We supply neurosurgical departments, where an assistant now holds the endoscope by hand for hours.
We need a holder arm on a rolling cart that the surgeon places with one hand and then lets go.

1. Volume: 50 a year. This is a premium product; a steady hold counts for more than price.
2. It carries one scope with adapter, 0.3 kg. The adapter's spigot is 18 mm in diameter and 15.5 mm long, with a groove for a catch. A 3 mm clocking pin and the port for 4 mm light fibres lie opposite each other, 15 mm from the axis.
3. One hand frees and moves the arm. Freed, with a scope, it needs no more than 10 N to hold it. Let go, it locks within 0.2 s.
4. Locked, it holds 30 N at the grip in any position, and the parked cart neither slides nor lifts. It stays locked without gas or power, and no single electrical fault may free it.
5. The scope reaches at least 800 mm from the axis on which the arm swings round, at heights from 1.0 to 1.6 m, and tilts at least 30° each way.
6. A camera at the scope gives an unmirrored picture. Focus, picture rotation and a zoom of at least 1.8 to 1 are set by hand. Camera controller and light source stand elsewhere.
7. Supplies: wall nitrogen at 0.69 MPa through a hose with a G1/4 end, and a 24 V medical adapter with a 5.5 x 2.1 mm plug.
8. With the arm folded, the cart passes a 1.0 m doorway and 10 mm sills. It weighs at most 90 kg.
9. IEC 60601-1 applies. The cart stands on a 10° slope and withstands a 120 N push at 1.5 m. The scope is insulated from the holder with at least 5 mm of creepage.
10. It survives 100 N at the scope with any joint at the end of its travel, and daily wiping with disinfectant.

# The design

## What 30 N at the grip asks of each joint

The reach sets the links. With the shoulder at 1,326 mm, an upper arm of 502 mm and a forearm of 462 mm put the wrist √(964² − 326²) = 907 mm out at the lowest height. The hand pushes up to about 150 mm beyond the wrist.

| Axis | Longest lever | Needed at 30 N | Brake holds |
|---|---|---|---|
| Swivel | 1.13 m | 34 N m | 39 N m |
| Shoulder | 1.11 m | 33 N m | 39 N m |
| Roll of the upper arm | 0.61 m | 18 N m | 39 N m |
| Elbow | 0.61 m | 18 N m | 22 N m |
| Wrist | 0.15 m | 4.5 N m | 8 N m |

The brake figures assume a friction of 0.28. At the first four joints they also allow for seal drag.

## Floating in every position

Forearm and wrist (2.0 kg at about 0.25 m) and grip with scope (1.1 kg at about 0.5 m) load the elbow with about 10 N m.

| Choice | Alternative | Why it loses |
|---|---|---|
| Counterweights | Balance springs | With the arm rolled on its side, an elbow spring still pushes: 10 N m / 0.61 m = 16 N, over the 10 N allowed |
| Elbow weight at the arm's tail, driven by a chain | Weight behind the elbow | 7 kg at 502 mm needs 18 kg more on the 190 mm tail |
| Gas-released brakes | Magnetic brakes | A magnet at 1 T pulls 0.4 N/mm², the gas pushes 0.58, and each joint would need steel and a coil |
| Ball wrist, one lock | Three hinges | Three brakes at the end that has to be light |

The elbow weight hangs on a crank that follows the elbow one to one. The chain pulls 10 N m / 16.3 mm = 0.6 kN and breaks at 7 kN. It fits a 41.2 mm circle, so the roll shaft is bored to 44 mm. A fixed front weight and a steel back core balance roll and shoulder.

## Brakes without play

Play of 0.05 mm in a spline at 25 mm radius would move the scope by 2.2 mm. Each disc is therefore clamped to its shaft, and slots let its rim flex along the axis. In these four brakes a spring-steel anchor ties the piston to its housing in the same way.

In each of the three large brakes, eight springs press with 1.7 kN: 1,700 × 0.28 × 2 × 0.047 m = 45 N m before seal drag. Regulated gas at 0.58 MPa on 4,423 mm² lifts with 2.57 kN. The elbow has six springs and a smaller piston. Pressed to 18.5 mm, they would hold 20 N m. But without a scope the counterweight's surplus of 0.3 × 9.81 × 0.6 = 1.8 N m comes on top of the 18, and nothing would be left. They are therefore pressed to 17.9 mm: 1,350 × 0.28 × 2 × 0.0315 m = 24 N m, or 22 after seal drag. By estimate the gas frees this brake at 0.49 MPa, and at 0.54 at the worst, so 0.58 still lifts it. One brake design serves swivel, shoulder and roll, so 150 identical sets are made a year.

Two angular-contact bearings, 50 x 72 x 12, carry each large joint. An 8 mm pin in a groove ends its travel.

## Letting go within 0.2 s

Two switches lie under the grip's key, because the jammed button of one two-pole switch would open both valves. Each feeds one of two normally closed valves in series, and either valve alone vents the brakes. Through these valves alone, venting would take an estimated 0.4 to 0.5 s. Two quick-exhaust valves near the brakes bring the estimate to 0.16 s.

## Picture and insulation in the grip

A roof prism folds the beam with two reflections, so the picture isn't mirrored. A relay lens of 10 mm focal length, 17 to 24 mm behind the first image, magnifies by 10/7 to 10/14. The camera turns on a slip ring. A 6 mm laminate ring and four bushes separate the scope's mount from the frame.

## A stand that fits the door

Castors swung outward make the cart 833 mm wide. With the wheels turned in, the nearest tipping edge runs 251 − 24 = 227 mm from the pillar, and the cart tips at an estimated 108 N m. The push test asks for 180.

- Scaled up, this cross of four legs would need its castors about 36% further out, which makes it about 1,090 mm wide, too wide for the door.
- Legs to the four corners, with castors 360 mm out both ways, should pass door and push test. But all four legs would then be about 510 mm long, where three of mine stay under 370 mm, and surgeon and table need that floor.
- Ballast would need 72 N m / (9.81 × 0.227 m) = 32 kg, which breaks the mass limit.

A tipping cart can hurt patient and staff, so the legs must go to the four corners and take that floor. This adds about 82 × 9.81 × (0.336 − 0.227) = 88 N m, where 72 are missing. That is 196 against 180 on an estimate; if the drawn base gives less, its castors must go further out. The legs may add 8 kg at most. Two castors lock wheel and swivel. A lever presses a rubber foot down with about 74 N; more would help to lift the castors.

## Pieces for 50 carts a year

| Pieces | Material | Process and what it asks |
|---|---|---|
| Base | Cast iron | Sand cast on one core: 7 mm walls, 1° draft, milled seats |
| Pillar tube and flange | Steel S235 | Sawn or turned, welded |
| Box panels, plinth | Steel DC01, 1.2 mm | Laser cut; side panels bent |
| Box lid | ABS | Vacuum formed, 3° draft |
| Housings, brakes, arm | Aluminium 6061-T6 | Turned and milled; no tooling to repay |
| Shafts | 42CrMo4 | Turned, both bearing seats of a large shaft in one set-up |
| Discs, anchors | Spring steel 301 | Laser cut |
| Linings, insulators | Phenolic laminate | Laser cut and faced, or turned |
| Weights | Stainless 303, steel S235 | Turned |
| Key, sliders, pad | Acetal | Milled |
| Wrist boot | Silicone | Moulded |

Castors, bearings, chain, valves, regulator, camera, lenses and prism are bought.

## Hose, tubes and cables

The hose ends at the box and hangs coiled on a peg. A 4 mm gas tube runs up the pillar and through the brake chambers and hollow shafts to the wrist. Camera cable and light guide run outside in straps, so they can be changed without opening a joint.

## Assembly and service

Base, castors and floor lock come first, then pillar and box. The swivel is built on the bench and bolted to the pillar's head. Shoulder, roll and elbow follow, each brake with its mouth up; then chain, forearm, grip and counterweight. The gas fittings of the large brakes sit under lids that unscrew, so a tube is renewed without opening those brakes or a bearing.

## Check against the brief

1. Volume: processes suit 50 a year. Price: not costed. Steady hold: no play in the brakes; the arm's flex is to be worked out.
2. Scope interface: met with a bore of 18 x 15.5 mm, and pin and light port 15 mm from the axis; the groove's place must be asked of the buyer. Payload 0.3 kg: balanced on paper, to be tested.
3. One hand: met, the key lies under the grip. Holding force: to be tested. The estimate is under 1 N for the arm, but the freed grip tips with about 0.8 N m, or 5 N at 150 mm. Without a scope the grip rises with 2 to 3 N. Locking: estimated 0.16 s, to be tested.
4. Holding 30 N: every joint has margin on paper. With a scope mounted, the swivel has the least (39 against 34 N m). Without one, the elbow has 22 against 20 N m, and the shoulder, which then bears 0.3 × 9.81 × 1.11 = 3.3 N m more, 39 against 37. Springs a tenth too weak leave the shoulder 45 × 0.9 − 6 = 34.5 N m and the elbow 24 × 0.9 − 2 = 19.6 N m, both too little without a scope: the friction must be measured and the springs shimmed to suit. Cart: it should slide only at about 155 N, but with the grip at 1.5 m, two castors should begin to lift at about 40 N, and sooner with the grip higher up: above 40 × 1.5 / 30 = 2.0 m, which the arm reaches, 30 N is enough, a miss that the longer legs should cure; to be tested. Loss of supply: met, springs lock. Single electrical fault: met. Each valve has its own switch under the key, so a jammed button, a stuck contact or a short opens only one of the two.
5. Reach: met, 907 mm against 800. Tilt: met, 35° against 30°. Close to the stand, the arm meets it before its stops.
6. Picture: met; two reflections, zoom 2 to 1 against 1.8.
7. Supplies: met; G1/4 inlet, 0.69 MPa regulated to 0.58, 24 V jack 5.5 x 2.1 mm.
8. Doorway: met, 833 mm against 1,000; the longer legs make it 2 × (360 + 24 + 37.5) = 843 mm. Sill: the raised foot clears the floor by 11 mm, which leaves only 1 mm; if tolerances use it up, the cam needs more throw; to be tested. Mass: a first sum over the pieces gives about 82 kg, without the longer legs; to be weighed with them.
9. Slope: just stands by estimate (82 × 9.81 × sin 10° = 140 N against about 155); if it slides, the other two castors must lock too; to be tested. Push: missed, about 72 N against 120 N; the longer legs should bring it to 196 / 1.5 = 131 N. Creepage: met, 6 mm against 5. Rest of IEC 60601-1: not shown; dielectric strength, leakage current and pinch points are to be checked.
10. 100 N: to be tested. The forearm tube sees 46 N m / 1,619 mm³ = 28 MPa, and the stop pin of a large joint 113 N m / 41 mm = 2.8 kN. Wiping: the outer socket screws are stainless, also those in the arm's pad, the grip's sliders and dial, and the weight's sleeve, but the 1.5 mm running gaps at the drum stay open, and need seals if fluid gets in; to be tested.

The wrist's spin has no stop of its own; near the end of its turn, the grip's nose meets the forearm.

The model that follows doesn't have the legs to the four corners yet; they must be drawn before its release. Still open are the new base's mass, slope and push, and the floor lock's place on it.

design.py (build123d, millimetres) builds the pieces and their assembly, and ends with product, the parts list, where each made piece names the folder of its shop programs. Its other words: bodies: what moves as one, the first standing still; joins: how the copies of a body hold; joints: a tree, each at 0 in the pose drawn; stops: copies that meet at the end of a range; couples: gears, screws, belts and cables; followers: pushed along until they touch; rolls: how it runs on the floor; springs: their two ends; cables: drawn only; order: each copy with the way it comes from, and how far; show: about six seconds of the product at work; along: threaded on before the wire is fixed; bends: pressed aside as the other moves; yearly: how many are made in a year; spec: the ratings, loads, sizes and flows of such a product; drives: what moves each axis; tools: tool points with their payload. Part 1 of 6:

FILE: design.py
"""Springs lock all joints. The key under the grip opens two valves, and nitrogen lifts the brakes."""

import math
from collections import namedtuple
from dataclasses import dataclass
from functools import cache

from build123d import *


# ---------------------------------------------------------------- axes and pose

SWIVEL, PITCH, ELBOW, SPIN = -17, -41, 105, -5    # parked pose; the pitch counts from level, the elbow from straight
SWIVEL_RANGE, PITCH_RANGE, ROLL_RANGE = 150, 60, 90   # to each side
ELBOW_RANGE = (-43, 107)
TILT_RANGE, SPIN_RANGE = 35, 150                  # to each side
SWIVEL_Y, SWIVEL_Z = 116, 1134                    # swivel axis behind the pillar; its upper bearing
SHOULDER_Z, ARM_OFFSET = 1326, 160                # shoulder axis; swivel axis to the middle of the barrel
UPPER_ARM, REAR_ARM, FOREARM = 502, 190, 462
FOREARM_Y, BALL_RISE = -10, 22                    # forearm in front of the arm tube; ball above the forearm
GRIP_RISE, GRIP_DIP = 51, 17                      # grip above the ball, and its nose-down angle
WEIGHT_ANGLE, WEIGHT_Y = 72, 20                   # counterweight below the barrel, and behind the chain

# ---------------------------------------------------------------- fits and threads

SLIP, RUN, BOND = 0.05, 0.1, 0.1                  # play on the diameter: pilots, pistons, bonded seats
EDGE, LEAD_IN, LIGHTENING_D, LIGHTENING_R = 0.5, 1, 18, 48.5
PITCHES = {2.5: 0.45, 3: 0.5, 4: 0.7, 5: 0.8, 6: 1, 8: 1.25, 10: 1.5, 12: 1.75}
CLEAR = {2.5: 2.9, 3: 3.4, 4: 4.5, 5: 5.5, 6: 6.6, 8: 9, 10: 11}
RELIEF = {1: 2, 1.25: 2, 1.5: 3.15, 1.75: 3.15}            # width of a thread's relief groove, by pitch
GLAND_W, GLAND_DEPTH = 2.65, 1.65                 # groove for an O-ring of 2 mm cord
FINE_GLAND, FACE_SEAL = (1.3, 0.85), 1.15         # width and depth for a cord of 1 mm; room for one of 1.5 mm between two faces
PORT, PORT_DEPTH, GAS_WAY = 5, 6, 10              # M5 gas ports; holes that the gas tube passes
STOP_D, STOP_L, STOP_DEPTH, STOP_PLAY = 8, 20, 6, 0.2   # one hardened pin in a groove ends each range
STOP_PIN_D, STOP_SEAT = STOP_D + 0.01, STOP_D - 0.01    # an m6 pin in a hole that is reamed under size
DOWEL_WAY, DOWEL_DEPTH = STOP_D + 0.04, STOP_DEPTH + 0.5   # its other end clocks the flange in a radial slot, while the pilot centres it

# ---------------------------------------------------------------- base, castors and floor lock

DECK_Z, TIP_Z, SLOPE_RS, SLOPE_BLEND = 180, 152, (180, 300), 260   # the top is flat round the box, and sweeps down to the tips between two radii
BASE_WALL, BASE_EDGE, BASE_FILLET, BASE_PARTING, BASE_DRAFT = 7, 10, 3, 135, 1
SKIRT_LOW, SKIRT_STEP, SKIRT_RAMP, SKIRT_TIP = 52, 68, 35, 114   # lower edge at the middle and before each castor; the ramp up to its height over the castor
BASE_HALF = [(512, 34, 26), (141, 86, 160), (-52, 385, 24), (-166, 385, 24), (-126, 97, 50), (-350, 54, 30)]   # x, y, radius; the rear leg mirrors the front one
LOCK_EAR = [(-228, -385, 14), (-252, -318, 30), (-240, -280, 18), (-150, -262, 20)]   # it takes the place of the front leg's left corner
CASTORS = [(482, 0), (-100, 355), (-320, 0), (-100, -355)]
LEG_ROOTS, LEG_WIDTHS = [(170, 0), (0, 110), (-150, 0), (0, -110)], [220, 340, 220, 340]
CASTOR_Z, CASTOR_BOSS, CASTOR_ROOM, CASTOR_STEM = 102, 30, 68, 12
WHEEL_D, WHEEL_W, TRAIL, AXLE_D, CASTOR_TURN = 75, 24, 24, 8, -55
# The right and the left castor lock wheel and swivel; no edge that the stand could tip over has both. Their pedals don't swivel, and stand out behind the legs
BRAKED, PEDAL_AT, PEDAL_L, PEDAL_SWING, PEDAL_TURN = (0, 2), (32, 97), 55, 15, 90
RIB_T, RIB_Z, RIB_ANGLES, RIB_REACH, SEAT_STOCK = 5.5, 135, (-142, -40, 40, 142), 200, 2.5   # ribs tie the pillar's pad to the four crotches
PAD_D, PAD_Z, PAD_UNDER, PAD_HOLLOW = 162, DECK_Z + 3, DECK_Z - 12, 96   # the pillar's pad
LOCK_AT, LOCK_TURN = (-203, -322), 18
LOCK_FRONT, LOCK_BACK, LOCK_H, LOCK_EDGE = -50, 44, 54, 6
LOCK_HALF = [(29, LOCK_FRONT, 10), (41, 0, 60), (24, LOCK_BACK, 10)]   # x, y, radius
LOCK_CAP, LOCK_CAP_T, LOCK_CAP_EDGE, LOCK_CAP_SCREWS = (76, 56), 8, 3, 20
LOCK_SCREWS = [(x, y) for x in (-15, 15) for y in (-23, 23)]           # under the cap
LOCK_AXIS_H, LOCK_SHAFT_D, LOCK_SHAFT_END, LOCK_HUB_D, LOCK_HUB_L, LOCK_SCREW_SEAT = 26, 12, -24, 44, 24, 28
LOCK_SWING, LEVER_LEAN, LOCK_STOP_R = 106, 4, 16  # the cam passes its dead centre by 6 degrees
CAM_D, CAM_T, CAM_THROW, CAM_RISE = 42, 14, 12, 2 # at rest the cam's centre stands above its axis by the rise
CAM_START, LOCK_STROKE = math.degrees(math.asin(CAM_RISE / CAM_THROW)), CAM_THROW + CAM_RISE
PLUNGER_TOP, CAM_ROOM = LOCK_AXIS_H + CAM_RISE - CAM_D / 2, LOCK_AXIS_H + CAM_RISE + CAM_D / 2 + 1
PLUNGER_ROOM = PLUNGER_TOP + 1.5
PLUNGER_D, PLUNGER_HEAD, PLUNGER_HEAD_T, PLUNGER_L, PLUNGER_BORE_L = 16, 30, 15, 97, 38
LOCK_BOSS_D, LOCK_BOSS_Z, LOCK_SEAT_D, LOCK_SEAT_Z = 44, TIP_Z - 60, 68, TIP_Z - 15
LOCK_WELL_D, LOCK_WELL_Z, CAM_WELL_D, CAM_WELL_Z = 33, TIP_Z - 36, 44, TIP_Z - 8
LOCK_SPRING = dict(wire=1.8, outer=23, active_coils=3, free_length=38, fitted_length=28)   # 37 N lift the plunger, and bring the lever home from 35 degrees
# The raised foot clears a 10 mm sill. Lowered, it yields by 3 mm and presses with 74 N; its spring is soft, so that the castors stay down at any swivel angle,
# on an uneven floor too. Its rubber then grips with 50 N, beside the two locked castors
FOOT_SPRING = dict(wire=2, outer=15, active_coils=11, free_length=46, fitted_length=38)
FOOT_D, FOOT_H, SOLE_T, FOOT_CLEAR, FOOT_STEM, FOOT_STEM_L, FOOT_TRAVEL, FOOT_PIN_Z = 50, 13, 5, 11, 10, 68, 6, 14
FOOT_PRESS = LOCK_STROKE - FOOT_CLEAR
LEVER_D, LEVER_L, HANDLE_D, HANDLE_L = 14, 105, 26, 130
LEVER_SUNK, HANDLE_SUNK = 30, 100                 # the rod runs on through the handle

# ---------------------------------------------------------------- pillar and box

PILLAR_D, PILLAR_WALL, PILLAR_TOP = 90, 2.5, 1040
PILLAR_FLANGE_D, PILLAR_FLANGE_T, PILLAR_PCD, PILLAR_SOCKET = 160, 10, 130, 5
PILLAR_FOOT = PAD_Z + PILLAR_FLANGE_T - PILLAR_SOCKET
PILLAR_GAS_Z = 540
HEAD_D, HEAD_Z, HEAD_TOP = 104, 985, 1090
HEAD_SEAT, HEAD_SEAT_L, HEAD_ROOM, HEAD_ROOF = 89, 57, 54, 5   # the tube's end is turned to the head's bore
HEAD_SCREW_ZS = (997, 1028)                       # two rows draw the tube against that bore, and the head can't cock
WELD_NUT, WELD_PILOT = (11, 5), (8, 0.75)         # DIN 929 M6: across flats and height; the pilot that centres it in the tube's wall
TIE_ANGLE, TIE_Z, TIE_SEAT, TIE_PLUG = 23, 1062, 68, 164   # two screws hold the swivel to the head; they aim at its axis and pass beside the bearings
PEG_Z, PEG_D, PEG_L, PEG_KNOB = 962, 18, 150, 36
SHEET, BEND_R = 1.2, 1.2
BOX_W, BOX_DEPTH, BOX_H, FRONT_RETURN, BACK_RETURN = 224, 170, 438, 56, 30
PLINTH_RIM, BOX_Z = 6, DECK_Z + SHEET             # the plinth shows as a rim round the box's foot
BOX_GAP, BOX_FOOT, BOX_FOOT_L = 3.5, 26, 150      # the side panels stand on their feet
FOOT_SCREWS = [(98, -50), (98, 50)]
STUD_X, PANEL_SCREW_X, PANEL_SCREW_Z = 66, 94, (45, 390)   # the front cover hangs on welded studs, whose nuts are reached from the back
WELD_STUD, STUD_HOLE = (4, 10, 5.5, 0.8), 6.5     # ISO 13918 PT: thread, length, flange and its height
COVER_LEFT, COVER_RIGHT, COVER_H = -110, 74, 420
LID_Z, LID_SKIRT, LID_BEVEL, LID_SLANT, LID_DRAFT = 421, 22, 28, 42, 3   # lower edge, heights of skirt and bevel, and the angles of bevel and skirt from upright
LID_WALL, LID_ROUND, LID_PLAY, LID_SCREW_Y, LID_SCREW_Z = 2, 3, 0.3, 55, 430
CLINCH_HOLE, STANDOFF_HOLE, STANDOFF_L = 5.4, 4.2, 10
INLET_AT, REGULATOR_AT, SHUT_OFF_AT, GROMMET_AT = (-60, 104), (0, 236), (-30, 346), (45, 346)   # y and z on the left panel
REGULATOR_OUT, REGULATOR_TOP, REGULATOR_SCREWS, SHUT_OFF_SCREWS, GROMMET_D = 68, 42, 30, 20, 12
VALVES_AT, VALVE_SCREWS, BOARD_AT = [(45, 232), (0, 270)], 30, (0, 140)   # x and z on the back panel
JACK_AT, LEAD_AT = (-8, 60), (30, 60)
BOARD_W, BOARD_H, BOARD_T, BOARD_HOLE = 70, 50, 1.6, 3.2
BOARD_SCREWS = [(x, y) for x in (-30, 30) for y in (-20, 20)]
VOLTS, VALVE_WATTS, GAS_BAR = 24, 2, 6.9          # the gas as it comes from the wall; the regulator is set to 5.8 bar
BOARD_PLUGS, KEY_PLUG, KEY_POLES = {"supply": (-16, 18), "first valve": (16, -18), "second valve": (-4, -18)}, (6, 18), 5
POLE, PLUG_Z = 1.25, (2.6, 10.1)                  # JST XH: half the pitch; the plug's foot and top over the board's underside

# ---------------------------------------------------------------- swivel, shoulder and roll: one bearing set and brake
# z runs from the outer face of the flange-side bearing toward the brake.

SHAFT_D, SHAFT_BORE, ROLL_BORE, SHAFT_SHOULDER, SHAFT_FLAT = 50, 42, 44, 55.5, 23.6   # the chain passes the roll shaft
FLANGE_D, FLANGE_Z, FLANGE_T, FLANGE_PCD = 94, -16, 8, 66
PILOT_D, PILOT_L = 52, 3
BEARING_D, BEARING_W, BEARING_SUNK, HOUSING_BORE = 72, 12, 3, 66
BEARING_SEAT = BEARING_D - 0.01                   # K7, a light press
NOSE_BORE, NOSE_Z, STOP_R = 78, -7, 41
JOINT_L, HUB_L = 104, 142                         # flange-side bearing to brake: swivel and shoulder; roll
# z runs from the face of the brake cylinder that meets the housing.
# The piston's nose passes through a wall in the cylinder and carries a pressure plate, so that both piston and linings are nearly as wide as the brake.
BRAKE_D, BRAKE_L, BRAKE_PCD, BRAKE_FLOOR, BRAKE_BORE, BRAKE_WALL = 118, 36, 111, 4, 63, (16, 22)
PISTON_D, PISTON_NOSE, PISTON_BORE, PISTON_STEP, PISTON_TOP, LIFT = 104, 72, 56, 23.5, BRAKE_L, 0.5
PISTON_SEALS = (17.7, 28)
REGISTER = 1                                      # height of the steps that centre the cylinder and the linings
# The linings are faced to 0.02 on both sides. The disc's spacer is lapped until the free disc stands clear of the fixed lining by the gap.
LINING_D, LINING_BORE, LINING_T, GLUE_LINE, DISC_T, DISC_GAP = 101, 87, 2, 0.05, 1, 0.15
DISC_SLOTS, DISC_SLOT_W, DISC_BRIDGE = (32, 37.5), 1.2, 5
DISC_Z = BRAKE_FLOOR + LINING_T + DISC_GAP
PLATE_Z, PLATE_TOP, PLATE_BORE = DISC_Z + DISC_T + LINING_T, 15, 61
PLATE_SCREWS, PLATE_PCD, PLATE_SCREW_Z = 4, 66.5, 29.5
NUT_D, NUT_T, NUT_PITCH, SHAFT_END = 60, 7, 1.5, 16
# A spring-steel anchor ties each piston to its cylinder: its straps yield along the axis, and carry the torque without play.
ANCHOR_T, ANCHOR_ROOM, ANCHOR_PAD, ANCHOR_STRAP, ANCHOR_SPAN = 0.8, 1, 10, 3.2, 50
ANCHOR_BORE, PISTON_LAND, STOP_RIM = PISTON_D + 0.6, 95, ANCHOR_T + ANCHOR_ROOM - LIFT
COVER_SEAT = BRAKE_L + ANCHOR_T
COVER_Z, COVER_RIM, COVER_TOP, COVER_BOSS = COVER_SEAT + ANCHOR_ROOM, 42, 46, 100
# Eight springs press with 1.7 kN, which holds 45 N m at a friction of 0.28, and 39 with the seals' drag against them; 30 N at full reach asks 34 N m, and 37 without a scope.
# At 5.8 bar the gas lifts with 2.57 kN. The brake frees at 4.5 bar, and at 5.2 with springs a tenth too strong and seals that have stood.
SPRING = dict(wire=2, outer=12, active_coils=5, free_length=24.8, fitted_length=18.3)
SPRING_POCKET, SPRING_SUNK, SPRING_PCD, SPRINGS = 12.5, 10, 81, 8
# Both fittings stand on top of the piston, under a cap that unscrews. The inlet tube rises to them from a well in the housing, through the brake's rim.
PORT_R, PORT_ANGLES, RISER_D, GAS_WELL, HUB_WELL = 43, (270, 135), 5, 20, 26
RISER_R, RISER_TOP = BRAKE_PCD / 2, COVER_SEAT + 0.5
TAIL_SEAT, TAIL_FIT, TAIL_END, TAIL_SCREW = 48, 0.04, 125, 88   # the roll shaft's spigot in the arm tube's bored seat

# ---------------------------------------------------------------- swivel, carrier and shoulder

BOWL_D, BOWL_FOOT_D, BOWL_NECK, BOWL_BAND, BOWL_L = 160, 142, 36, (64, 84), 120
BOWL_LID_D, BOWL_LID_BORE, BOWL_LID_L, BOWL_LID_T = 127, 119, 46, 4   # a cup over the brake, which clears the pillar's head as it turns
CAP_BORE, CAP_THREAD, CAP_PITCH, CAP_THREAD_L = 120, 124, 1.5, 12
CARRIER_Z = SWIVEL_Z - FLANGE_Z
CARRIER_D, CARRIER_H, CARRIER_FLARE, CARRIER_ROOM = 120, 138, (18, 84), 96
CARRIER_SCREWS = [(-16, -9), (16, -9)]
CARRIER_GAS_Y, CARRIER_GAS_D = -17, 16
SHOULDER_D, SHOULDER_DOME, SHOULDER_CAP_D, SHOULDER_CAP_L = 132, 30, 130, 68
HUB_FLAT = 50                                     # barrel axis to the shoulder's flange
SHOULDER_Y = HUB_FLAT - FLANGE_Z - ARM_OFFSET

# ---------------------------------------------------------------- upper arm; x runs from the shoulder to the elbow

BARREL_D, BARREL_BORE, BARREL_THREAD, BARREL_THREAD_L = 126, 120, 122, 12
HUB_X, HUB_SEAMS, PLUG_X = -62, (-50, 66), -38
HUB_WAY_END, HUB_WAY_R = 24, 44                   # the gas way from the shoulder ends in the hub's bore
COLLAR_X, RUNNING_GAP, DOME_X = -118, 1.5, 186
DOME_BORE, DOME_SPIGOT_BORE, DOME_MOUTH = 118, 108, 57
TUBE_D, TUBE_WALL = 55, 4
TUBE_X, TUBE_PIN_D, SLIT_W = 133, 5, 4
CLAMP_D, CLAMP_W, CLAMP_SCREW_R, CLAMP_SEAT, CLAMP_XS = 82, 19, 35, 9, (143, 183)   # two collars clamp the slit tube on the roll shaft
TUBE_GAS_X, CONDUIT_X, CONDUIT_Y, CONDUIT_D, CONDUIT_WALL = 218, 234, 16.5, 8, 1   # a conduit keeps the gas tube off the chain
PAD_X, PAD_L, PAD_W, PAD_H, PAD_EDGE = 248, 92, 30, 46, 3
PAD_SCREWS = (6, 86)
HATCH_X, HATCH_L, HATCH_W, TURNBUCKLE_L, TURNBUCKLE_D = PAD_X + PAD_L / 2, 68, 22, 44, 9   # the chain is closed and tightened through a hatch under the pad
ARM_STRAP_X, FOREARM_STRAP_X, STRAP_W = 408, 153, 15

# ---------------------------------------------------------------- rear drum; z runs along its axis, away from the viewer

# With a scope of 0.3 kg, front weight and back core balance the roll and the shoulder, and the counterweight balances the elbow 6 mm out.
DRUM_D, DRUM_BORE, DRUM_FRONT, DRUM_BACK, DRUM_CAP_D = 116, 64, -50, 56, 115.5
FRONT_WEIGHT_T, FRONT_THREAD, FRONT_THREAD_L, SPANNER_HOLE = 36, 70, 12, (-60, -64)   # the hook spanner's hole: z and angle
CORE_THREAD, CORE_THREAD_L, CORE_PCD, SHELL_END = 110, 12, 90, 124
REAR_BEARING_Z, END_FLOAT, CRANK_D, CRANK_W, CRANK_SEAT = 38, 0.2, 44, 20, 20
DRUM_WAY, DRUM_WAY_END, SLOT_PAST = (48, 24), 20, 2   # the chain's way ends in the bore; the slot passes the axis
SHUTTER_W, SHUTTER_T, SHUTTER_BORE, SHUTTER_ARC, SHUTTER_PLAY = 23, 0.5, 114.6, 350, 0.2   # a band goes round with the stalk and keeps its slot shut
COLLAR_SCREW_Y, COLLAR_SEAT, COLLAR_HORNS = 37, 75, (14, 35)
STALK_D, STALK_SLIDE_D, STALK_STUD, STALK_END, SLOT_W = 18, 14, 18, 168, 19
WEIGHT_D, RING_D, WEIGHT_TOP, WEIGHT_SEAM, WEIGHT_END = 94, 106, 88, 148, 192
# The weight slides in a sleeve, which sits on the stalk's shoulder and reaches up to the drum. It is hollowed where the barrel comes at the end of the elbow's range.
SHROUD_D, SHROUD_BORE, SHROUD_TOP, SHROUD_WEB, SHROUD_GAP, SHROUD_SLOT = 100, 95, 36, 76, 1.5, 10
SHROUD_SCREW_Z, SHROUD_TILT = (SHROUD_WEB + WEIGHT_TOP) / 2, WEIGHT_ANGLE + ELBOW - ELBOW_RANGE[1]
WEIGHT_THREAD, WEIGHT_THREAD_L, WEIGHT_ROOM, TRIM, KNOB_Z = 40, 14, 26, 26, 136
STALK_WASHER = (24, 8.4, 2)                       # keeps the weight on when its knob is loose

# ---------------------------------------------------------------- chain: ISO 04C-2, quarter inch, duplex
# The weight pulls with 0.6 kN at most, and the chain breaks at 7 kN.

CHAIN_PITCH, TEETH, ROLLER_D, CHAIN_H, CHAIN_IN, CHAIN_OUT, ROW_PITCH = 6.35, 16, 3.3, 6, 3.2, 14.5, 6.4
SPROCKET_R = CHAIN_PITCH / 2 / math.sin(math.pi / TEETH)
SPROCKET_D, TOOTH_T, SPROCKET_HUB, SPROCKET_W = 35.6, 2.8, 24.8, 16
KEY_W, KEY_L, KEY_SUNK = 4, 14, 2.7

# ---------------------------------------------------------------- elbow; z as at the rear drum

ELBOW_D, ELBOW_FRONT, ELBOW_BACK, ELBOW_SEAT = 80, -30, 42, 28
PIVOT_D, PIVOT_BORE, PIVOT_SHOULDER, PIVOT_END, PIVOT_FLAT = 20, 10, 25, 42, 9
SMALL_BEARING_D, SMALL_BEARING_W, SMALL_BEARING_Z, SMALL_BORE = 37, 9, 21, 33
WAVE_SPRING = (36.5, 30.5, 2)                     # the rear bearing's outer ring floats on it
CHAIN_WAY, CHAIN_WAY_W, CHAIN_WAY_END = (42, 45), 19, 21
PLUG_D, PLUG_L, CONDUIT_SUNK, NOTCH_W, NOTCH_L = 46.8, 50, 16, 6, 33              # the gas tube leaves plug and arm tube by a notch at the back
PLUG_SCREWS = [(y, z) for y in (-9, 9) for z in (-15.5, 15.5)]
# The brake is built as the large ones are. Six springs press with 1.35 kN, which holds 24 N m, and 22 with the seals' drag against them; 30 N at the grip asks 18 N m, and 20 without a scope.
# At 5.8 bar the gas lifts with 1.82 kN. The brake frees at 4.9 bar, and at 5.4 at the worst
PACK_Z, PACK_D, PACK_SLOTS, PACK_LINING_D, PACK_LINING_BORE = 32, 69, (18, 23.5), 68, 58
PACK_DISC = PACK_Z + LINING_T + DISC_GAP
SHOE_Z, SHOE_ROOF, SHOE_BORE = PACK_DISC + DISC_T + LINING_T, (43, 47.2), 34      # the shoe arches over the shaft's nut
SHOE_SCREWS, SHOE_PCD, SHOE_SCREW_Z = 6, 18, 63.3
ELBOW_SPRING, SMALL_SPRINGS = SPRING | dict(fitted_length=17.9), 6                # the large brakes' spring, in shallower pockets
SMALL_PISTON_D, SMALL_NOSE, SMALL_WALL = 68, 25, (48, 54.5)
SMALL_PISTON_STEP, SMALL_PISTON_TOP, SMALL_SEALS, SMALL_LAND = 56, 68, (50, 59), 62
SMALL_ANCHOR_BORE, SMALL_ANCHOR_PCD, SMALL_STRAP, SMALL_SPAN, SMALL_RIM, SMALL_COVER_TOP, SMALL_PCD = 69, 54, 2, 60, 73, 86, 74
SMALL_SPRING_PCD, SMALL_OUTLET_R, SMALL_OUTLET_ANGLE, SMALL_BRAKE_TURN = 48.5, 26.5, 60, 90
SMALL_PORT_SEAT, SMALL_PORT_R = 39.5, 31.5        # the inlet stands outside on the cylinder, behind the arm tube
CHEEK_Z, CHEEK_T, CHEEK_END, CHEEK_TONGUE, ELBOW_CAP_T = -43, 12, 43, 66, 6
CHEEK_FLANGE_D, CHEEK_FLANGE_T, CHEEK_PCD, CHEEK_SCREW_Y = 44, 6, 33, 18
ELBOW_STOP_R, ELBOW_STOP_ANGLE, ELBOW_GROOVE = 30, 80, 8
ELBOW_CAP_R, ELBOW_CAP_ANGLES = 27, (-65, -30, 30, 65)

# ---------------------------------------------------------------- forearm; z runs from the elbow to the wrist

CAPSULE_D, CAPSULE_BORE, CAPSULE_SEAM, CAPSULE_DOME, CAPSULE_SPIGOT, CAPSULE_SCREW_Z = 88, 82, 47, 112, 60, 54
CAPSULE_MOUTH, CAPSULE_PIN, CAPSULE_FLOOR = 44, 124, CAPSULE_DOME - 3
FOREARM_D, FOREARM_WALL, FOREARM_END = 35, 2, 398
NECK_Z, NECK_D, NECK_WAIST, NECK_TAPER, NECK_END, NECK_PIN = 360, 45, 38, (400, 410), 436.5, 380
NECK_SEAT, NECK_SCREW_Y, NECK_BORE, NECK_PORT = 422, 9.5, 29, 9

# ---------------------------------------------------------------- wrist; z runs from the ball's centre along its stem

WRIST_D, WRIST_END, WRIST_CAP_T = 62, -50, 2
BALL_D, STEM_D, STEM_L, STEM_FIT, STEM_STUD = 35, 13, 32, 11, 13
STEM_FLAT, STEM_SCREW_Z, STEM_SCREW_ANGLE, CUP_LIFT, PORT_SEAT = 4.5, 41, 120, 0.5, 30.5
SOCKET_THREAD, SOCKET_FLOOR, SOCKET_RIM, SOCKET_TOP = 44, -9, 3, 10.5
CUP_D, CUP_BASE, CUP_RIM, CUP_SEAT, CUP_PIN_R, CUP_PIN_Z = 34, -22.5, -9, -13, 13.5, -26.7
RAM_D, RAM_NOSE, RAM_STEP, RAM_BASE, RAM_SEALS, WRIST_WALL = 54, 20, -29.7, -41.5, (-27.2, -37), (-29.2, -23.2)   # the piston behind the cup
# Three springs press the ball with 0.73 kN between two dry linings, which hold 8 N m. At 5.8 bar the gas draws the piston back with 1.15 kN; 5.0 bar frees it at the worst.
# The cup doesn't go with it: a light spring keeps it on the ball, and the ball in its socket, with 32 N, three times the weight of grip and scope
WRIST_SPRING, WRIST_SPRING_PCD, CAP_ROOM, CAP_FLOOR = SPRING | dict(fitted_length=17.3), 34, 48, -49
SEAT_SPRING = dict(wire=1, outer=9, active_coils=5, free_length=20, fitted_length=11.5)
CUP_LINING_D, SOCKET_LINING_D, SOCKET_BAND, BALL_PLAY, WRIST_THREAD = 32, 37, (4, 8), 0.4, 56
# The bellows has six ribs. Its cuff is stretched over the housing, with a lip caught under the socket; its upper lip is captive in a groove of the grip's foot,
# which spins in it. Between the two lie 80 mm of free wall: the long side needs 51 mm at full tilt, and the short side folds into 15 mm.
BOOT_RIBS, BOOT_FOLD, BOOT_PITCH, BOOT_WALL = (72, 72, 70, 67, 63, 58), 5.2, 5.6, 1   # diameters of the ribs, depth of the folds
BOOT_CUFF_D, BOOT_CUFF, BOOT_GROOVE, BOOT_STRETCH = 65, (-2.5, 2), 59, 1.3
GRIP_FOOT_D, LIP_GROOVE_D, LIP_GROOVE, LIP_PLAY = 42, 37, (34, 37.15), 0.2
GRIP_FOOT_SCREWS, GRIP_FOOT_SEAT, GRIP_FOOT_SUNK, GRIP_TONGUE = (-8.5, 15.5), 6, 16, (-13.5, 20)

# ---------------------------------------------------------------- grip; x runs to the nose, z up from the foot

GRIP_TAIL, GRIP_Z, GRIP_HALF, GRIP_EDGE = -29, (-5.5, 32.5), 19, 3
GRIP_HUMP, GRIP_BROW, GRIP_NOSE = (76, 200), (134, 36.5, 35), 27   # where the back starts to rise, its brow (x, z, radius), and its end above the nose's axis
GRIP_WALL, GRIP_SIDE, GRIP_CORNER, GRIP_BOSS, SEAM, DIAL_PLAY, DIAL_NOTCH_Z = 2, 1.5, 2.6, 7.5, 0.2, 1, 15
FRAME_X, FRAME_Z, FRAME_W, FRAME_STEP = (-14, 145), (-3, 30), 22, (-4, 9.5)   # the cables gather over the step
FRAME_BROW, FRAME_CHIN, NOSE_WAY, GUIDE_WAY = [(145, 23), (135, 30)], 109, (-20.5, 22.5), 18   # the frame's nose passes between the covers
OPTIC_Z, OPTIC_D, OPTIC_END, FOLD_X, BEAM_D = 19, 16, 110.5, 122, 8
NOSE_ANGLE, NOSE_DROP, NOSE_D, NOSE_RING_T, MOUNT_L = 60, 13.5, 52, 6, 22
# Four screws bear through steel washers on insulating bushes, whose necks dowel the mount to the frame. At 1 kN each the joint opens at 44 N m
MOUNT_SCREW_AT, MOUNT_SEAT = [(x, y) for x in (-15.5, 15.5) for y in (-7.5, 7.5)], 6
BUSH_D, BUSH_NECK, BUSH_FLOOR, BUSH_DOWEL, BUSH_BORES = 9.5, 5, 3, 2, (3.25, 7.5)
# The light guide's ferrule goes in from behind and is held by a set screw; the pin opposite clocks the scope to it
MOUNT_R, MOUNT_RECESS, MOUNT_RIM, LIGHT_WAY, LIGHT_SEAL, FERRULE = 15, 1.5, 45, 12, 15, (6, 12)
# The scope comes with the maker's adapter, whose spigot has a groove for the catch; the thumb screw takes up its play
ADAPTER_D, ADAPTER_FLOOR, WINDOW_D, WINDOW_T = 18, 5, 14, 2
CATCH_Z, CATCH_ANGLE, CATCH_STROKE, CATCH_THREAD_L, CATCH_HEAD_L, SCOPE_SCREW_ANGLE, SCOPE_SCREW_L = 13, 58, 3, 19, 5, 180, 25
# The mount is let into an insulating collar, whose cheeks reach back over the covers; the nose ring shows in a window on top.
COWL_D, COWL_Z, COWL_ROUND, COWL_WINDOW = 58, (-9, 26), 8, 5
CAMERA_X, SENSOR_X, DIAL_X, DIAL_D, DIAL_W = (10, 45), 39, 30, 30, 11
DIAL_FLOOR = OPTIC_Z - DIAL_D / 2 - 0.5
SLIP_RING_L, ROTOR_D, ROTOR_SUNK = 12, 8, 3       # the camera turns without end on a slip ring
# A roof prism folds the beam from the nose into the bore. It reflects twice, so left stays left. A bonded lid shuts its pocket
PRISM_PATH, PRISM_H, PRISM_W, PRISM_ROOM, PRISM_LAND, PRISM_LID_T = 10, 9, 10, 1.5, 1.8, 0.5   # the path runs from either face to the roof's edge
# The scope's eyepiece gives a parallel beam. The 20 mm objective, in the focus tube, forms an image at x = 79.5. The 10 mm relay lens, in the
# zoom cell, lies 17 to 24 mm behind that and casts it on the sensor 1.43 to 0.71 times as large. The focus has to follow by -0.5 to 0.8 mm
OBJECTIVE, RELAY = (12.5, 5), (8, 5)              # diameter and thickness
FOCUS_TUBE, CELL_X, CELL_D, APERTURE = (47.5, 102), (60, 95.5), 12, 7
FOCUS_X, FOCUS_TRAVEL, ZOOM_X, ZOOM_TRAVEL = 57, (-2, 2), 83, (-7, 0)
# O-rings before and behind the sliders' slots seal the optics, and their drag keeps the settings. The lenses are cemented at three spots, so that the air within can pass them
FOCUS_SEALS, ZOOM_SEALS = (48.7, 92), (70, 93)
SLIDER_L, SLIDER_H, SLIDER_T, SLIDER_EDGE, SLIDER_AHEAD, SLIDER_SEAT = 38, 7, 3.5, 1, 7, 2.1
POST_D, POST_END = 4, 20                          # each slider is screwed to its tube through a spacer
KEY_X, KEY_SIZE, KEY_EDGE, KEY_FLANGE, KEY_Z, KEY_TOP, KEY_TRAVEL = 82, (38, 18), 3, (42, 21), (-14.5, GRIP_Z[0] + GRIP_WALL), -1, 3
KEY_SPRING = dict(wire=0.4, outer=5, active_coils=6, free_length=13, fitted_length=9)
# Each valve has its own switch. Both close after 1.1 mm of the key, which they get even if one end alone goes down.
# They are staggered, so that the far one's lugs and wires pass the end of the near one
KEY_SPRING_X, SWITCH_SIZE, SWITCH_TRAVEL, SWITCH_LUGS = 14, (13.3, 5.3, 7), 2.7, (-4.5, -1.5)
SWITCH_AT = [(3, 2.75), (-3, -2.75)]
FAR_SCREWS, CLAMP_AT, COVER_SCREW_SUNK = [(-9, 5.5), (54, 5.5), (104, 8)], (23, 5.5), 2
COVER_SCREWS = {-1: [*FAR_SCREWS, (8, 5.5), (60, 27), (126, 23)], 1: FAR_SCREWS}   # x and z on the near and the far side
TAIL_Z, TAIL_HOLE, TAIL_L, TAIL_WAYS = 14, 21, 9, {"camera": (-3, 1.5), "fibres": (4.5, 0)}   # the covers squeeze the bushing on each cable
KEY_GLAND_AT, KEY_GLAND_WALL, KEY_GLAND_H = (-23, -11.5), 5, 6       # the key's lead leaves under the tail, by an elbow gland in a thickened wall

# ---------------------------------------------------------------- hose, cables and fittings

HOSE_D, GAS_D, CAMERA_CABLE_D, GUIDE_CABLE_D, FIBRES_D, LEAD_D, WIRE_D, SLEEVE_D = 12, 4, 6, 6.5, 4, 3.5, 1.2, 19
FITTING_D, FITTING_L, FITTING_STUD, ELBOW_FITTING_H = 8, 15, 4, 10  # push-in fittings for the gas tube
UNION_AT, UNION_L, GAS_BEND = (0, -10, 90), 28, 13                  # the forearm's tube is joined inside the capsule
# A quick-exhaust valve stands in the inlet tube of the swivel's brake, under its lid, and one in that of the roll's, inside the barrel's sleeve
EXHAUST_D, EXHAUST_L, EXHAUST_SOCKET, SILENCER_L = 10, 39, 12, 16   # the silencer's length counts from the tube's axis
SWIVEL_EXHAUST_Y, ROLL_EXHAUST_R, ROLL_EXHAUST_ANGLE, ROLL_EXHAUST_Z = 10, 50, 30, 56
INLET_L, COUPLING_L, FERRULE_L, PROBE_L, G_QUARTER = 28, 42, 42, 52, (13.16, 1.337)
VALVE_SIZE, SHUT_OFF_OUT, SHUT_OFF_LEAN, SHUT_OFF_STEM, KNOB_L = (22, 70, 34), 58, 46, (6, 26, 56), 55
CONNECTOR_D, CONNECTOR_L = 10, 24                 # M8 plug and socket in the key's lead
STRAP_T, STRAP_EYE, ARM_EYE, FOREARM_EYE = 1.5, 11, 35, 34

UP, DOWN = (0, 0, 1), (0, 0, -1)


# ---------------------------------------------------------------- sketch and hole features

@dataclass(frozen=True)
class Round:
    """A corner of an outline that is rounded to this radius."""
    radius: float


@dataclass(frozen=True)
class Arc:
    """A corner of an outline that is reached along an arc; a positive radius turns clockwise."""
    radius: float


def outline(corners, plane=Plane.XY):
    """A closed sketch through (x, y) corners. A third item is a chamfer's size, a Round or an Arc."""
    points = [Vector(c[0], c[1]) for c in corners]
    path = []
    for k, (corner, here) in enumerate(zip(corners, points)):
        how = corner[2] if len(corner) > 2 else None
        back, ahead = (points[k - 1] - here).normalized(), (points[(k + 1) % len(points)] - here).normalized()
        if isinstance(how, Round):
            leg = how.radius / math.tan(math.acos(back.dot(ahead)) / 2)
            path += [(here + back * leg, 0), (here + ahead * leg, math.copysign(how.radius, back.cross(ahead).Z))]
        elif isinstance(how, Arc):
            path.append((here, how.radius))
        elif how:
            path += [(here + back * how, 0), (here + ahead * how, 0)]
        else:
            path.append((here, 0))
    with BuildSketch(plane) as sketch:
        with BuildLine():
            for (start, _), (end, radius) in zip(path[-1:] + path, path):
                if radius:
                    RadiusArc(start, end, radius)
                elif (end - start).length > 1e-6:
                    Line(start, end)
        make_face()
    return sketch.sketch


SECTIONS = []     # the turned sections of the pieces built so far


def half_section(*corners):
    """The sketch of a turned piece, from (diameter, z) corners."""
    SECTIONS.append(outline([(d / 2, *rest) for d, *rest in corners], Plane.XZ))
    return SECTIONS[-1]


def facing(point, normal):
    """A place on a face: its z points out of the metal."""
    return Plane(point, z_dir=normal).location


def polar(radius, angle, z=0):
    return radius * math.cos(math.radians(angle)), radius * math.sin(math.radians(angle)), z


def bolt_circle(count, pcd, z, normal=UP, start=0):
    return [facing(place.position + Vector(0, 0, z), normal) for place in PolarLocations(pcd / 2, count, start).local_locations]


def around(count, d, z, start=0):
    """Places round a cylinder, facing outward."""
    return [facing(polar(d / 2, start + k * 360 / count, z), polar(1, start + k * 360 / count)) for k in range(count)]


Hole = namedtuple("Hole", "kind place d depth drill_depth through")
HOLE_TABLE = []   # the holes of the pieces built so far, as a drawing lists them


def _hole(kind, places, d, depth, drill_depth, through, *steps):
    HOLE_TABLE.extend(Hole(kind, place, d, depth, drill_depth, through) for place in places)
    last_d, last_z = steps[-1]
    point = 0 if through or kind in ("flat", "sunk") else 0.3 * last_d
    tool = Solid.revolve(half_section((0, 0), *steps, (0, last_z - point)).face(), 360, Axis.Z)
    with Locations(*places):
        add(tool, mode=Mode.SUBTRACT)


def drilled(places, d, depth, through=True):
    _hole("drill", places, d, depth, depth, through, (d, 0), (d, -depth))


def counterbored(places, d, depth):
    _hole("flat", places, d, depth, depth, False, (d, 0), (d, -depth))


def countersunk(places, size, depth, sunk=0):
    """A through hole for an ISO 10642 screw whose head lies sunk below the place."""
    rim = 2.24 * size + 2 * sunk
    drilled(places, CLEAR[size], depth)
    _hole("sunk", places, rim, (rim - CLEAR[size]) / 2, 0, False, (rim, 0), (CLEAR[size], (CLEAR[size] - rim) / 2))


def reamed(places, d, depth, through=False):
    drill_depth = depth if through else depth + 0.6
    _hole("ream", places, d, depth, drill_depth, through, (d, 0), (d, -drill_depth))


def tapped(places, size, depth, through=False, passage=0):
    """A metric coarse thread. With a passage, the core hole runs on that far and breaks through."""
    core = round(size - PITCHES[size], 2)
    drill_depth = depth if through else passage or depth + 2 * PITCHES[size]
    steps = [(size, 0), (size, -depth)] + ([] if through else [(core, -depth), (core, -drill_depth)])
    _hole("tap", places, size, depth, drill_depth, through or bool(passage), *steps)


def male_relief(d, pitch, shoulder, way):
    """Corners of the groove between a male thread and its shoulder; way leads from the shoulder to the thread."""
    root, end = round(d - 1.5 * pitch - 0.1, 1), shoulder + way * RELIEF[pitch]
    return [(root, shoulder), (root, end), (d, end)]


def female_relief(d, pitch, end, way):
    """Corners of the groove that follows a female thread; way leads on into the bore."""
    return [(d, end), (d + 0.3, end), (d + 0.3, end + way * RELIEF[pitch])]


def gland(bore, z, size=(GLAND_W, GLAND_DEPTH), play=RUN):
    """Corners of an O-ring groove in a piston that runs in this bore, in rising z."""
    width, root = size[0], bore - 2 * size[1]
    return [(bore - play, z), (root, z), (root, z + width), (bore - play, z + width)]


def wall_bore(d, wall, z):
    """Corners of the bore for a piston's nose through a wall, with the groove for its O-ring, in falling z."""
    root = d - RUN + 2 * GLAND_DEPTH
    return [(d, wall[1], EDGE), (d, z + GLAND_W), (root, z + GLAND_W), (root, z), (d, z), (d, wall[0], EDGE)]


def rod(d, start, end, plane=Plane.XY, at=(0, 0), mode=Mode.ADD):
    """Adds a cylinder along the plane's normal to the piece that is being built."""
    add(Solid.make_cylinder(d / 2, end - start, Plane(plane.from_local_coords((*at, start)), z_dir=plane.z_dir)), mode=mode)


def block(x, y, z, mode=Mode.ADD):
    """Adds a box between these limits to the piece that is being built."""
    add(Solid.make_box(x[1] - x[0], y[1] - y[0], z[1] - z[0], Plane((x[0], y[0], z[0]))), mode=mode)


def rounded_box(x, y, radius, plane=Plane.XY):
    return outline([(x[i], y[j], Round(radius)) for i, j in ((0, 0), (1, 0), (1, 1), (0, 1))], plane)


def both(size, middle=0):
    return middle - size / 2, middle + size / 2


def arc_slot(radius, start, end, width, plane):
    with BuildSketch(plane) as sketch:
        SlotArc(Edge.make_circle(radius, start_angle=start, end_angle=end), width)
    return sketch.sketch


def stop_groove(radius, start, end, plane, depth):
    """Cuts the groove in which a stop pin swings from one angle to the other."""
    short = math.degrees(STOP_PLAY / radius)
    extrude(arc_slot(radius, start + short, end - short, STOP_D + 2 * STOP_PLAY, plane), depth, mode=Mode.SUBTRACT)


def plain_ring(d, bore, length, edge=0):
    with BuildPart() as piece:
        revolve(half_section((bore, 0, edge), (d, 0, edge), (d, length, edge), (bore, length, edge)), Axis.Z)
    return piece.part


def turned(*corners):
    with BuildPart() as piece:
        revolve(half_section(*corners), Axis.Z)
    return piece.part


# ---------------------------------------------------------------- base and floor lock

def base_body(inset, low):
    """The base as a solid lump; with an inset, the hollow under it."""
    rear = [(x, y, Round(r)) for x, y, r in BASE_HALF]
    front = [(x, -y, r) for x, y, r in rear]
    front[3:4] = [(x, y, Round(r)) for x, y, r in LOCK_EAR]
    with BuildSketch(Plane.XY.offset(BASE_PARTING)) as plan:
        add(outline(rear + front[::-1]))
        if inset:
            offset(amount=-inset)
    high, tip, reach = DECK_Z - inset, TIP_Z - inset, BASE_HALF[0][0] + 20
    sweep_down = [(0, BASE_PARTING), (reach, BASE_PARTING), (reach, tip), (SLOPE_RS[1], tip, Round(SLOPE_BLEND)), (SLOPE_RS[0], high, Round(SLOPE_BLEND)), (0, high)]
    with BuildPart() as body:
        extrude(plan.sketch, DECK_Z + 1 - BASE_PARTING, dir=UP, taper=BASE_DRAFT)
        revolve(outline(sweep_down, Plane.YZ.rotated((0, 0, -45))), Axis.Z, mode=Mode.INTERSECT)
        walls = body.faces().filter_by(lambda face: abs(face.normal_at().Z) < 0.1)
        fillet([edge for edge in walls.edges() if edge.bounding_box().min.Z > tip - 1], BASE_EDGE - inset)
        extrude(plan.sketch, BASE_PARTING - low, dir=DOWN, taper=BASE_DRAFT)
    return body.part


def leg_plane(root, castor):
    """Upright along a leg: x runs from its root to its castor."""
    way = (Vector(castor) - Vector(root)).normalized()
    return Plane(root, x_dir=way, z_dir=way.cross(Vector(UP)))


@cache
def base_hollow(low):
    """The room under the base from this height up, between ribs and bosses."""
    with BuildPart() as hollow:
        add(base_body(BASE_WALL, low))
        for angle in RIB_ANGLES:
            rib = rounded_box((PAD_D / 2 - 8, RIB_REACH), both(RIB_T), 2, Plane.XY.offset(RIB_Z).rotated((0, 0, angle)))
            extrude(rib, DECK_Z - RIB_Z, dir=UP, taper=-BASE_DRAFT, mode=Mode.SUBTRACT)
        under, tip = DECK_Z - BASE_WALL, TIP_Z - BASE_WALL
        add(turned((PAD_HOLLOW - 14, DECK_Z), (PAD_HOLLOW - 14, under), (PAD_HOLLOW - 1, under, Round(3)), (PAD_HOLLOW, PAD_UNDER, Round(2)),
                   (PAD_D - 1, PAD_UNDER, Round(2)), (PAD_D, under, Round(3)), (PAD_D + 14, under), (PAD_D + 14, DECK_Z)), mode=Mode.SUBTRACT)
        for at, steps in [*[(c, [(CASTOR_BOSS, CASTOR_Z - SEAT_STOCK)]) for c in CASTORS], (LOCK_AT, [(LOCK_BOSS_D, LOCK_BOSS_Z), (LOCK_SEAT_D, LOCK_SEAT_Z)])]:
            side = [(0, steps[0][1])]
            for (d, z), top in zip(steps, [z for _, z in steps[1:]] + [tip]):
                side += [(d, z, Round(2)), (d + 0.06 * (top - z), top, Round(BASE_FILLET))]
            with Locations(at):
                add(turned(*side, (side[-1][0] + 8, tip), (side[-1][0] + 8, TIP_Z), (0, TIP_Z)), mode=Mode.SUBTRACT)
    return hollow.part


CORE_Z = SKIRT_LOW - 25   # the foot of the core's print


@cache
def base_pattern():
    """The outside of the base, with the print of the core that hollows it."""
    with BuildPart() as base:
        add(base_body(0, SKIRT_LOW))
        for root, castor, width in zip(LEG_ROOTS, CASTORS, LEG_WIDTHS):   # the skirt rises toward each castor and steps over it
            step = math.dist(root, castor) - CASTOR_ROOM
            side = [(0, SKIRT_LOW - 1), (step - SKIRT_RAMP, SKIRT_STEP, Round(12)), (step, SKIRT_TIP, Round(12)), (step + 180, SKIRT_TIP), (step + 180, SKIRT_LOW - 1)]
            extrude(outline(side, leg_plane(root, castor)), width / 2, both=True, mode=Mode.SUBTRACT)
        add(base_body(BASE_WALL, CORE_Z))
        add(turned((0, DECK_Z - 1), (PAD_D + 8, DECK_Z - 1), (PAD_D, PAD_Z), (0, PAD_Z)))
    return base.part


LOCK = Pos(*LOCK_AT, TIP_Z) * Rot(0, 0, LOCK_TURN)


def make_base():
    with BuildPart() as base:
        add(base_pattern())
        add(base_hollow(CORE_Z), mode=Mode.SUBTRACT)
        for at in CASTORS:   # milled level, so that all four castors bear
            rod(CASTOR_BOSS + 2, CASTOR_Z - SEAT_STOCK, CASTOR_Z, at=at, mode=Mode.SUBTRACT)
        tapped(bolt_circle(6, PILLAR_PCD, PAD_Z, start=30), 10, PAD_Z - PAD_UNDER, through=True)
        tapped([facing((*c, CASTOR_Z), DOWN) for c in CASTORS], CASTOR_STEM, 21)
        tapped([facing((s * x, y, DECK_Z), UP) for x, y in FOOT_SCREWS for s in (1, -1)], 5, BASE_WALL + 4, through=True)
        tapped([LOCK * Pos(xy) for xy in LOCK_SCREWS], 5, 9)
        for d, z in ((CAM_WELL_D, CAM_WELL_Z), (LOCK_WELL_D, LOCK_WELL_Z)):   # wells for the lock's cam and spring
            rod(d, z, TIP_Z, at=LOCK_AT, mode=Mode.SUBTRACT)
        reamed([facing((*LOCK_AT, LOCK_WELL_Z), UP)], PLUNGER_D, LOCK_WELL_Z - LOCK_BOSS_Z, through=True)
    return base.part


def lock_back():
    """The back of the lock housing; angles count as the lever swings."""
    return Plane((0, LOCK_BACK, LOCK_AXIS_H), x_dir=(1, 0, 0), z_dir=(0, -1, 0))


def lock_cap_screws(z):
    return bolt_circle(2, LOCK_CAP_SCREWS, z, start=90)

def make_lock_housing():
    right = [(x, y, Round(r)) for x, y, r in LOCK_HALF]
    with BuildPart() as housing:
        extrude(outline(right + [(-x, y, r) for x, y, r in right[::-1]]), LOCK_H, dir=UP)
        fillet(housing.edges().group_by(Axis.Z)[-1], LOCK_EDGE)
        rod(PLUNGER_HEAD + 2, 0, PLUNGER_ROOM, mode=Mode.SUBTRACT)   # rooms for plunger and cam
        extrude(rounded_box((-CAM_THROW - CAM_D / 2 - 2, CAM_D / 2 + 4), both(CAM_T + 0.6), 5.5), CAM_ROOM, dir=UP, mode=Mode.SUBTRACT)
        for start in (0, 180):
            stop_groove(LOCK_STOP_R, start, start + LOCK_SWING, lock_back(), STOP_DEPTH)
        reamed([facing((0, LOCK_BACK, LOCK_AXIS_H), (0, 1, 0))], LOCK_SHAFT_D, LOCK_BACK - LOCK_SHAFT_END + 4)
        counterbored([facing((x, y, LOCK_H), UP) for x, y in LOCK_SCREWS], 9.5, LOCK_H - LOCK_SCREW_SEAT)
        drilled([facing((x, y, LOCK_SCREW_SEAT), UP) for x, y in LOCK_SCREWS], CLEAR[5], LOCK_SCREW_SEAT)
        tapped(lock_cap_screws(LOCK_H), 3, 9.5)
    return housing.part


def make_lock_cap():
    with BuildPart() as cap:
        with BuildSketch():
            SlotOverall(*LOCK_CAP, rotation=90)
        extrude(amount=LOCK_CAP_T)
        fillet(cap.edges().group_by(Axis.Z)[-1], LOCK_CAP_EDGE)
        countersunk(lock_cap_screws(LOCK_CAP_T), 3, LOCK_CAP_T)
    return cap.part


def make_lock_cam():
    with BuildPart() as cam:
        revolve(half_section((0, -CAM_T / 2), (CAM_D, -CAM_T / 2, 2), (CAM_D, CAM_T / 2, 2), (0, CAM_T / 2)), Axis.Z)
        reamed([facing((CAM_THROW, 0, CAM_T / 2), UP)], LOCK_SHAFT_D, CAM_T, through=True)
        reamed([facing((CAM_THROW, CAM_D / 2 - 2, 0), (0, 1, 0))], 4, CAM_D - 4, through=True)
    return cam.part


LOCK_HUB_Z = LOCK_BACK + 0.5
LEVER_Z, LEVER_SEAT = LOCK_HUB_Z + LOCK_HUB_L / 2, LOCK_HUB_D / 2 + 0.5


def make_lock_shaft():
    with BuildPart() as shaft:
        d, end = LOCK_SHAFT_D - SLIP, LOCK_HUB_Z + LOCK_HUB_L
        revolve(half_section((0, LOCK_SHAFT_END), (d, LOCK_SHAFT_END, LEAD_IN), (d, LOCK_HUB_Z), (LOCK_HUB_D, LOCK_HUB_Z, EDGE), (LOCK_HUB_D, end, 1.5), (0, end)), Axis.Z)
        reamed(around(1, LOCK_SHAFT_D, 0, 90 + CAM_START), 4, LOCK_SHAFT_D, through=True)
        reamed(bolt_circle(2, 2 * LOCK_STOP_R, LOCK_HUB_Z, DOWN), STOP_SEAT, STOP_L - STOP_DEPTH)
        reamed(around(1, LOCK_HUB_D, LEVER_Z, -90 - LEVER_LEAN), LEVER_D, LEVER_SUNK)
        tapped([facing((0, 0, end), UP)], 5, (LOCK_HUB_L - LEVER_D) / 2 + 1, through=True)
    return shaft.part


def make_lock_lever():
    d, end = LEVER_D - SLIP, LEVER_L + HANDLE_SUNK
    return turned((0, -LEVER_SUNK), (d, -LEVER_SUNK, LEAD_IN), (d, 0), (LEVER_D, 1), (LEVER_D, end, LEAD_IN), (0, end))


def make_lock_plunger():
    with BuildPart() as plunger:
        d, neck = PLUNGER_D - SLIP, PLUNGER_L - PLUNGER_HEAD_T
        revolve(half_section((0, 0), (d, 0, LEAD_IN), (d, neck), (PLUNGER_HEAD, neck, EDGE), (PLUNGER_HEAD, PLUNGER_L, EDGE), (0, PLUNGER_L)), Axis.Z)
        reamed([facing((0, 0, 0), DOWN)], FOOT_STEM, PLUNGER_BORE_L)
        reamed(around(1, PLUNGER_D, FOOT_PIN_Z), 4, PLUNGER_D, through=True)
    return plunger.part


FOOT_PIN = FOOT_H + FOOT_SPRING["fitted_length"] + FOOT_PIN_Z


def make_lock_foot():   # it hangs by its slot on a pin in the plunger
    d, top = FOOT_STEM - SLIP, FOOT_H + FOOT_STEM_L
    with BuildPart() as foot:
        revolve(half_section((0, SOLE_T), (FOOT_D, SOLE_T, EDGE), (FOOT_D, SOLE_T + 4), (20, FOOT_H), (d, FOOT_H), (d, top, LEAD_IN), (0, top)), Axis.Z)
        with BuildSketch(Plane.YZ):
            with Locations((0, FOOT_PIN - FOOT_TRAVEL / 2)):
                SlotOverall(FOOT_TRAVEL + 4, 4 + RUN, rotation=90)
        extrude(amount=FOOT_STEM, both=True, mode=Mode.SUBTRACT)
    return foot.part


# ---------------------------------------------------------------- pillar and box

def make_pillar_flange():
    with BuildPart() as flange:
        seat, floor = PILLAR_D + 0.4, PILLAR_FLANGE_T - PILLAR_SOCKET
        revolve(half_section((76, 0, EDGE), (PILLAR_FLANGE_D, 0, EDGE), (PILLAR_FLANGE_D, PILLAR_FLANGE_T, LEAD_IN),
                             (seat, PILLAR_FLANGE_T, EDGE), (seat, floor), (76, floor)), Axis.Z)
        drilled(bolt_circle(6, PILLAR_PCD, PILLAR_FLANGE_T, start=30), CLEAR[10], PILLAR_FLANGE_T)
    return flange.part


def head_screws(d, foot=0):
    return [place for z in HEAD_SCREW_ZS for place in around(3, d, z - foot, -90)]


def make_pillar_tube():
    bore, seat, top = PILLAR_D - 2 * PILLAR_WALL, HEAD_SEAT - SLIP, PILLAR_TOP - PILLAR_FOOT
    with BuildPart() as tube:
        revolve(half_section((bore, 0), (PILLAR_D, 0), (PILLAR_D, top - HEAD_SEAT_L), (seat, top - HEAD_SEAT_L + LEAD_IN), (seat, top, EDGE), (bore, top)), Axis.Z)
        drilled(head_screws(seat, PILLAR_FOOT), WELD_PILOT[0], PILLAR_WALL + 1)
        drilled(around(1, PILLAR_D, PEG_Z - PILLAR_FOOT, -90), PEG_D, PILLAR_WALL + 2)
        drilled(around(1, PILLAR_D, PEG_Z - PILLAR_FOOT, 90), CLEAR[8], PILLAR_WALL + 1)
        drilled(around(1, PILLAR_D, PILLAR_GAS_Z - PILLAR_FOOT, 90), GROMMET_D, PILLAR_WALL + 1)
    return tube.part


def make_pillar_head():
    with BuildPart() as head:
        top, socket, tie = HEAD_TOP - HEAD_Z, PILLAR_TOP - HEAD_Z, TIE_Z - HEAD_Z
        revolve(half_section((HEAD_SEAT, 0, LEAD_IN), (HEAD_D, 0, LEAD_IN), (HEAD_D, top, Round(3)), (0, top),
                             (0, top - HEAD_ROOF), (HEAD_ROOM, top - HEAD_ROOF), (HEAD_ROOM, socket), (HEAD_SEAT, socket)), Axis.Z)
        countersunk(head_screws(HEAD_D, HEAD_Z), 6, (HEAD_D - HEAD_SEAT) / 2 + 1, sunk=EDGE)
        tapped([around(1, HEAD_D, tie, 90 + angle)[0] for angle in (-TIE_ANGLE, TIE_ANGLE)], 8, 21, passage=(HEAD_D - HEAD_ROOM) / 2 + 1)
        drilled([facing((0, HEAD_D / 2, tie), (0, 1, 0))], GAS_WAY, (HEAD_D - HEAD_ROOM) / 2 + 1)
    return head.part


def inner_wall(width):
    """How far from the pillar's axis a flat face of this width meets its bore."""
    return round(math.sqrt((PILLAR_D / 2 - PILLAR_WALL) ** 2 - width ** 2 / 4), 2)


def make_hose_peg():   # it passes through the pillar and is screwed to the back wall
    d = PEG_D - 2 * RUN
    end = -PILLAR_D / 2 - inner_wall(d - 4)
    with BuildPart() as peg:
        revolve(half_section((0, end), (d, end, 2), (d, PEG_L - 18), (PEG_KNOB, PEG_L - 9), (PEG_KNOB, PEG_L, Round(3)), (0, PEG_L)), Axis.Z)
        tapped([facing((0, 0, end), DOWN)], 8, 15)
    return peg.part


SIDE_X, FRONT_Y = BOX_W / 2, BOX_DEPTH / 2


def make_box_plinth():
    with BuildPart() as plinth:
        extrude(rounded_box(both(BOX_W + 2 * PLINTH_RIM), both(BOX_DEPTH + 2 * PLINTH_RIM), 8), SHEET, dir=UP)
        drilled([facing((0, 0, SHEET), UP)], PAD_D + 10, SHEET)
        drilled([facing((s * x, y, SHEET), UP) for x, y in FOOT_SCREWS for s in (1, -1)], 6, SHEET)
    return plinth.part


def side_panel(back, holes=()):
    """A panel on the right whose back lies toward +y or -y, with further (y, z, diameter) holes in its side."""
    inner, outer, x, y = Round(BEND_R), Round(BEND_R + SHEET), SIDE_X - SHEET, FRONT_Y - SHEET
    near, far = (SIDE_X - length for length in (FRONT_RETURN, BACK_RETURN)[::back])
    with BuildPart() as panel:
        plan = [(near, -FRONT_Y), (SIDE_X, -FRONT_Y, outer), (SIDE_X, FRONT_Y, outer), (far, FRONT_Y), (far, y), (x, y, inner), (x, -y, inner), (near, -y)]
        extrude(outline(plan, Plane.XY.offset(BOX_GAP)), BOX_H - BOX_GAP, dir=UP)
        foot = [(SIDE_X - BOX_FOOT, 0), (SIDE_X, 0, outer), (SIDE_X, BOX_GAP), (x, BOX_GAP), (x, SHEET, inner), (SIDE_X - BOX_FOOT, SHEET)]
        extrude(outline(foot, Plane.XZ), BOX_FOOT_L / 2, both=True)
        drilled([facing((*at, SHEET), UP) for at in FOOT_SCREWS], 6, SHEET)
        for side, at_x, d in ((back, PANEL_SCREW_X, CLINCH_HOLE), (-back, STUD_X, STUD_HOLE)):
            drilled([facing((at_x, side * FRONT_Y, z), (0, side, 0)) for z in PANEL_SCREW_Z], d, SHEET)
        for at_y, z, d in [(-LID_SCREW_Y, LID_SCREW_Z, CLINCH_HOLE), (LID_SCREW_Y, LID_SCREW_Z, CLINCH_HOLE), *holes]:
            drilled([facing((SIDE_X, at_y, z), (1, 0, 0))], d, SHEET)
    return panel.part


def make_right_panel():
    return side_panel(1)


def make_left_panel():
    holes = [(*INLET_AT, 12.5), (*GROMMET_AT, GROMMET_D)]
    holes += [(y, REGULATOR_AT[1], CLEAR[5]) for y in both(REGULATOR_SCREWS, REGULATOR_AT[0])]
    holes += [(y, SHUT_OFF_AT[1], CLEAR[4]) for y in both(SHUT_OFF_SCREWS, SHUT_OFF_AT[0])]
    return side_panel(-1, [(-y, z, d) for y, z, d in holes])


def flat_panel(left, right, holes=()):
    with BuildPart() as panel:
        extrude(rounded_box((left, right), (BOX_GAP, COVER_H), 4), SHEET, dir=UP)
        for x, y, d in holes:
            drilled([facing((x, y, SHEET), UP)], d, SHEET)
    return panel.part


def make_front_cover():
    return flat_panel(COVER_LEFT, COVER_RIGHT)
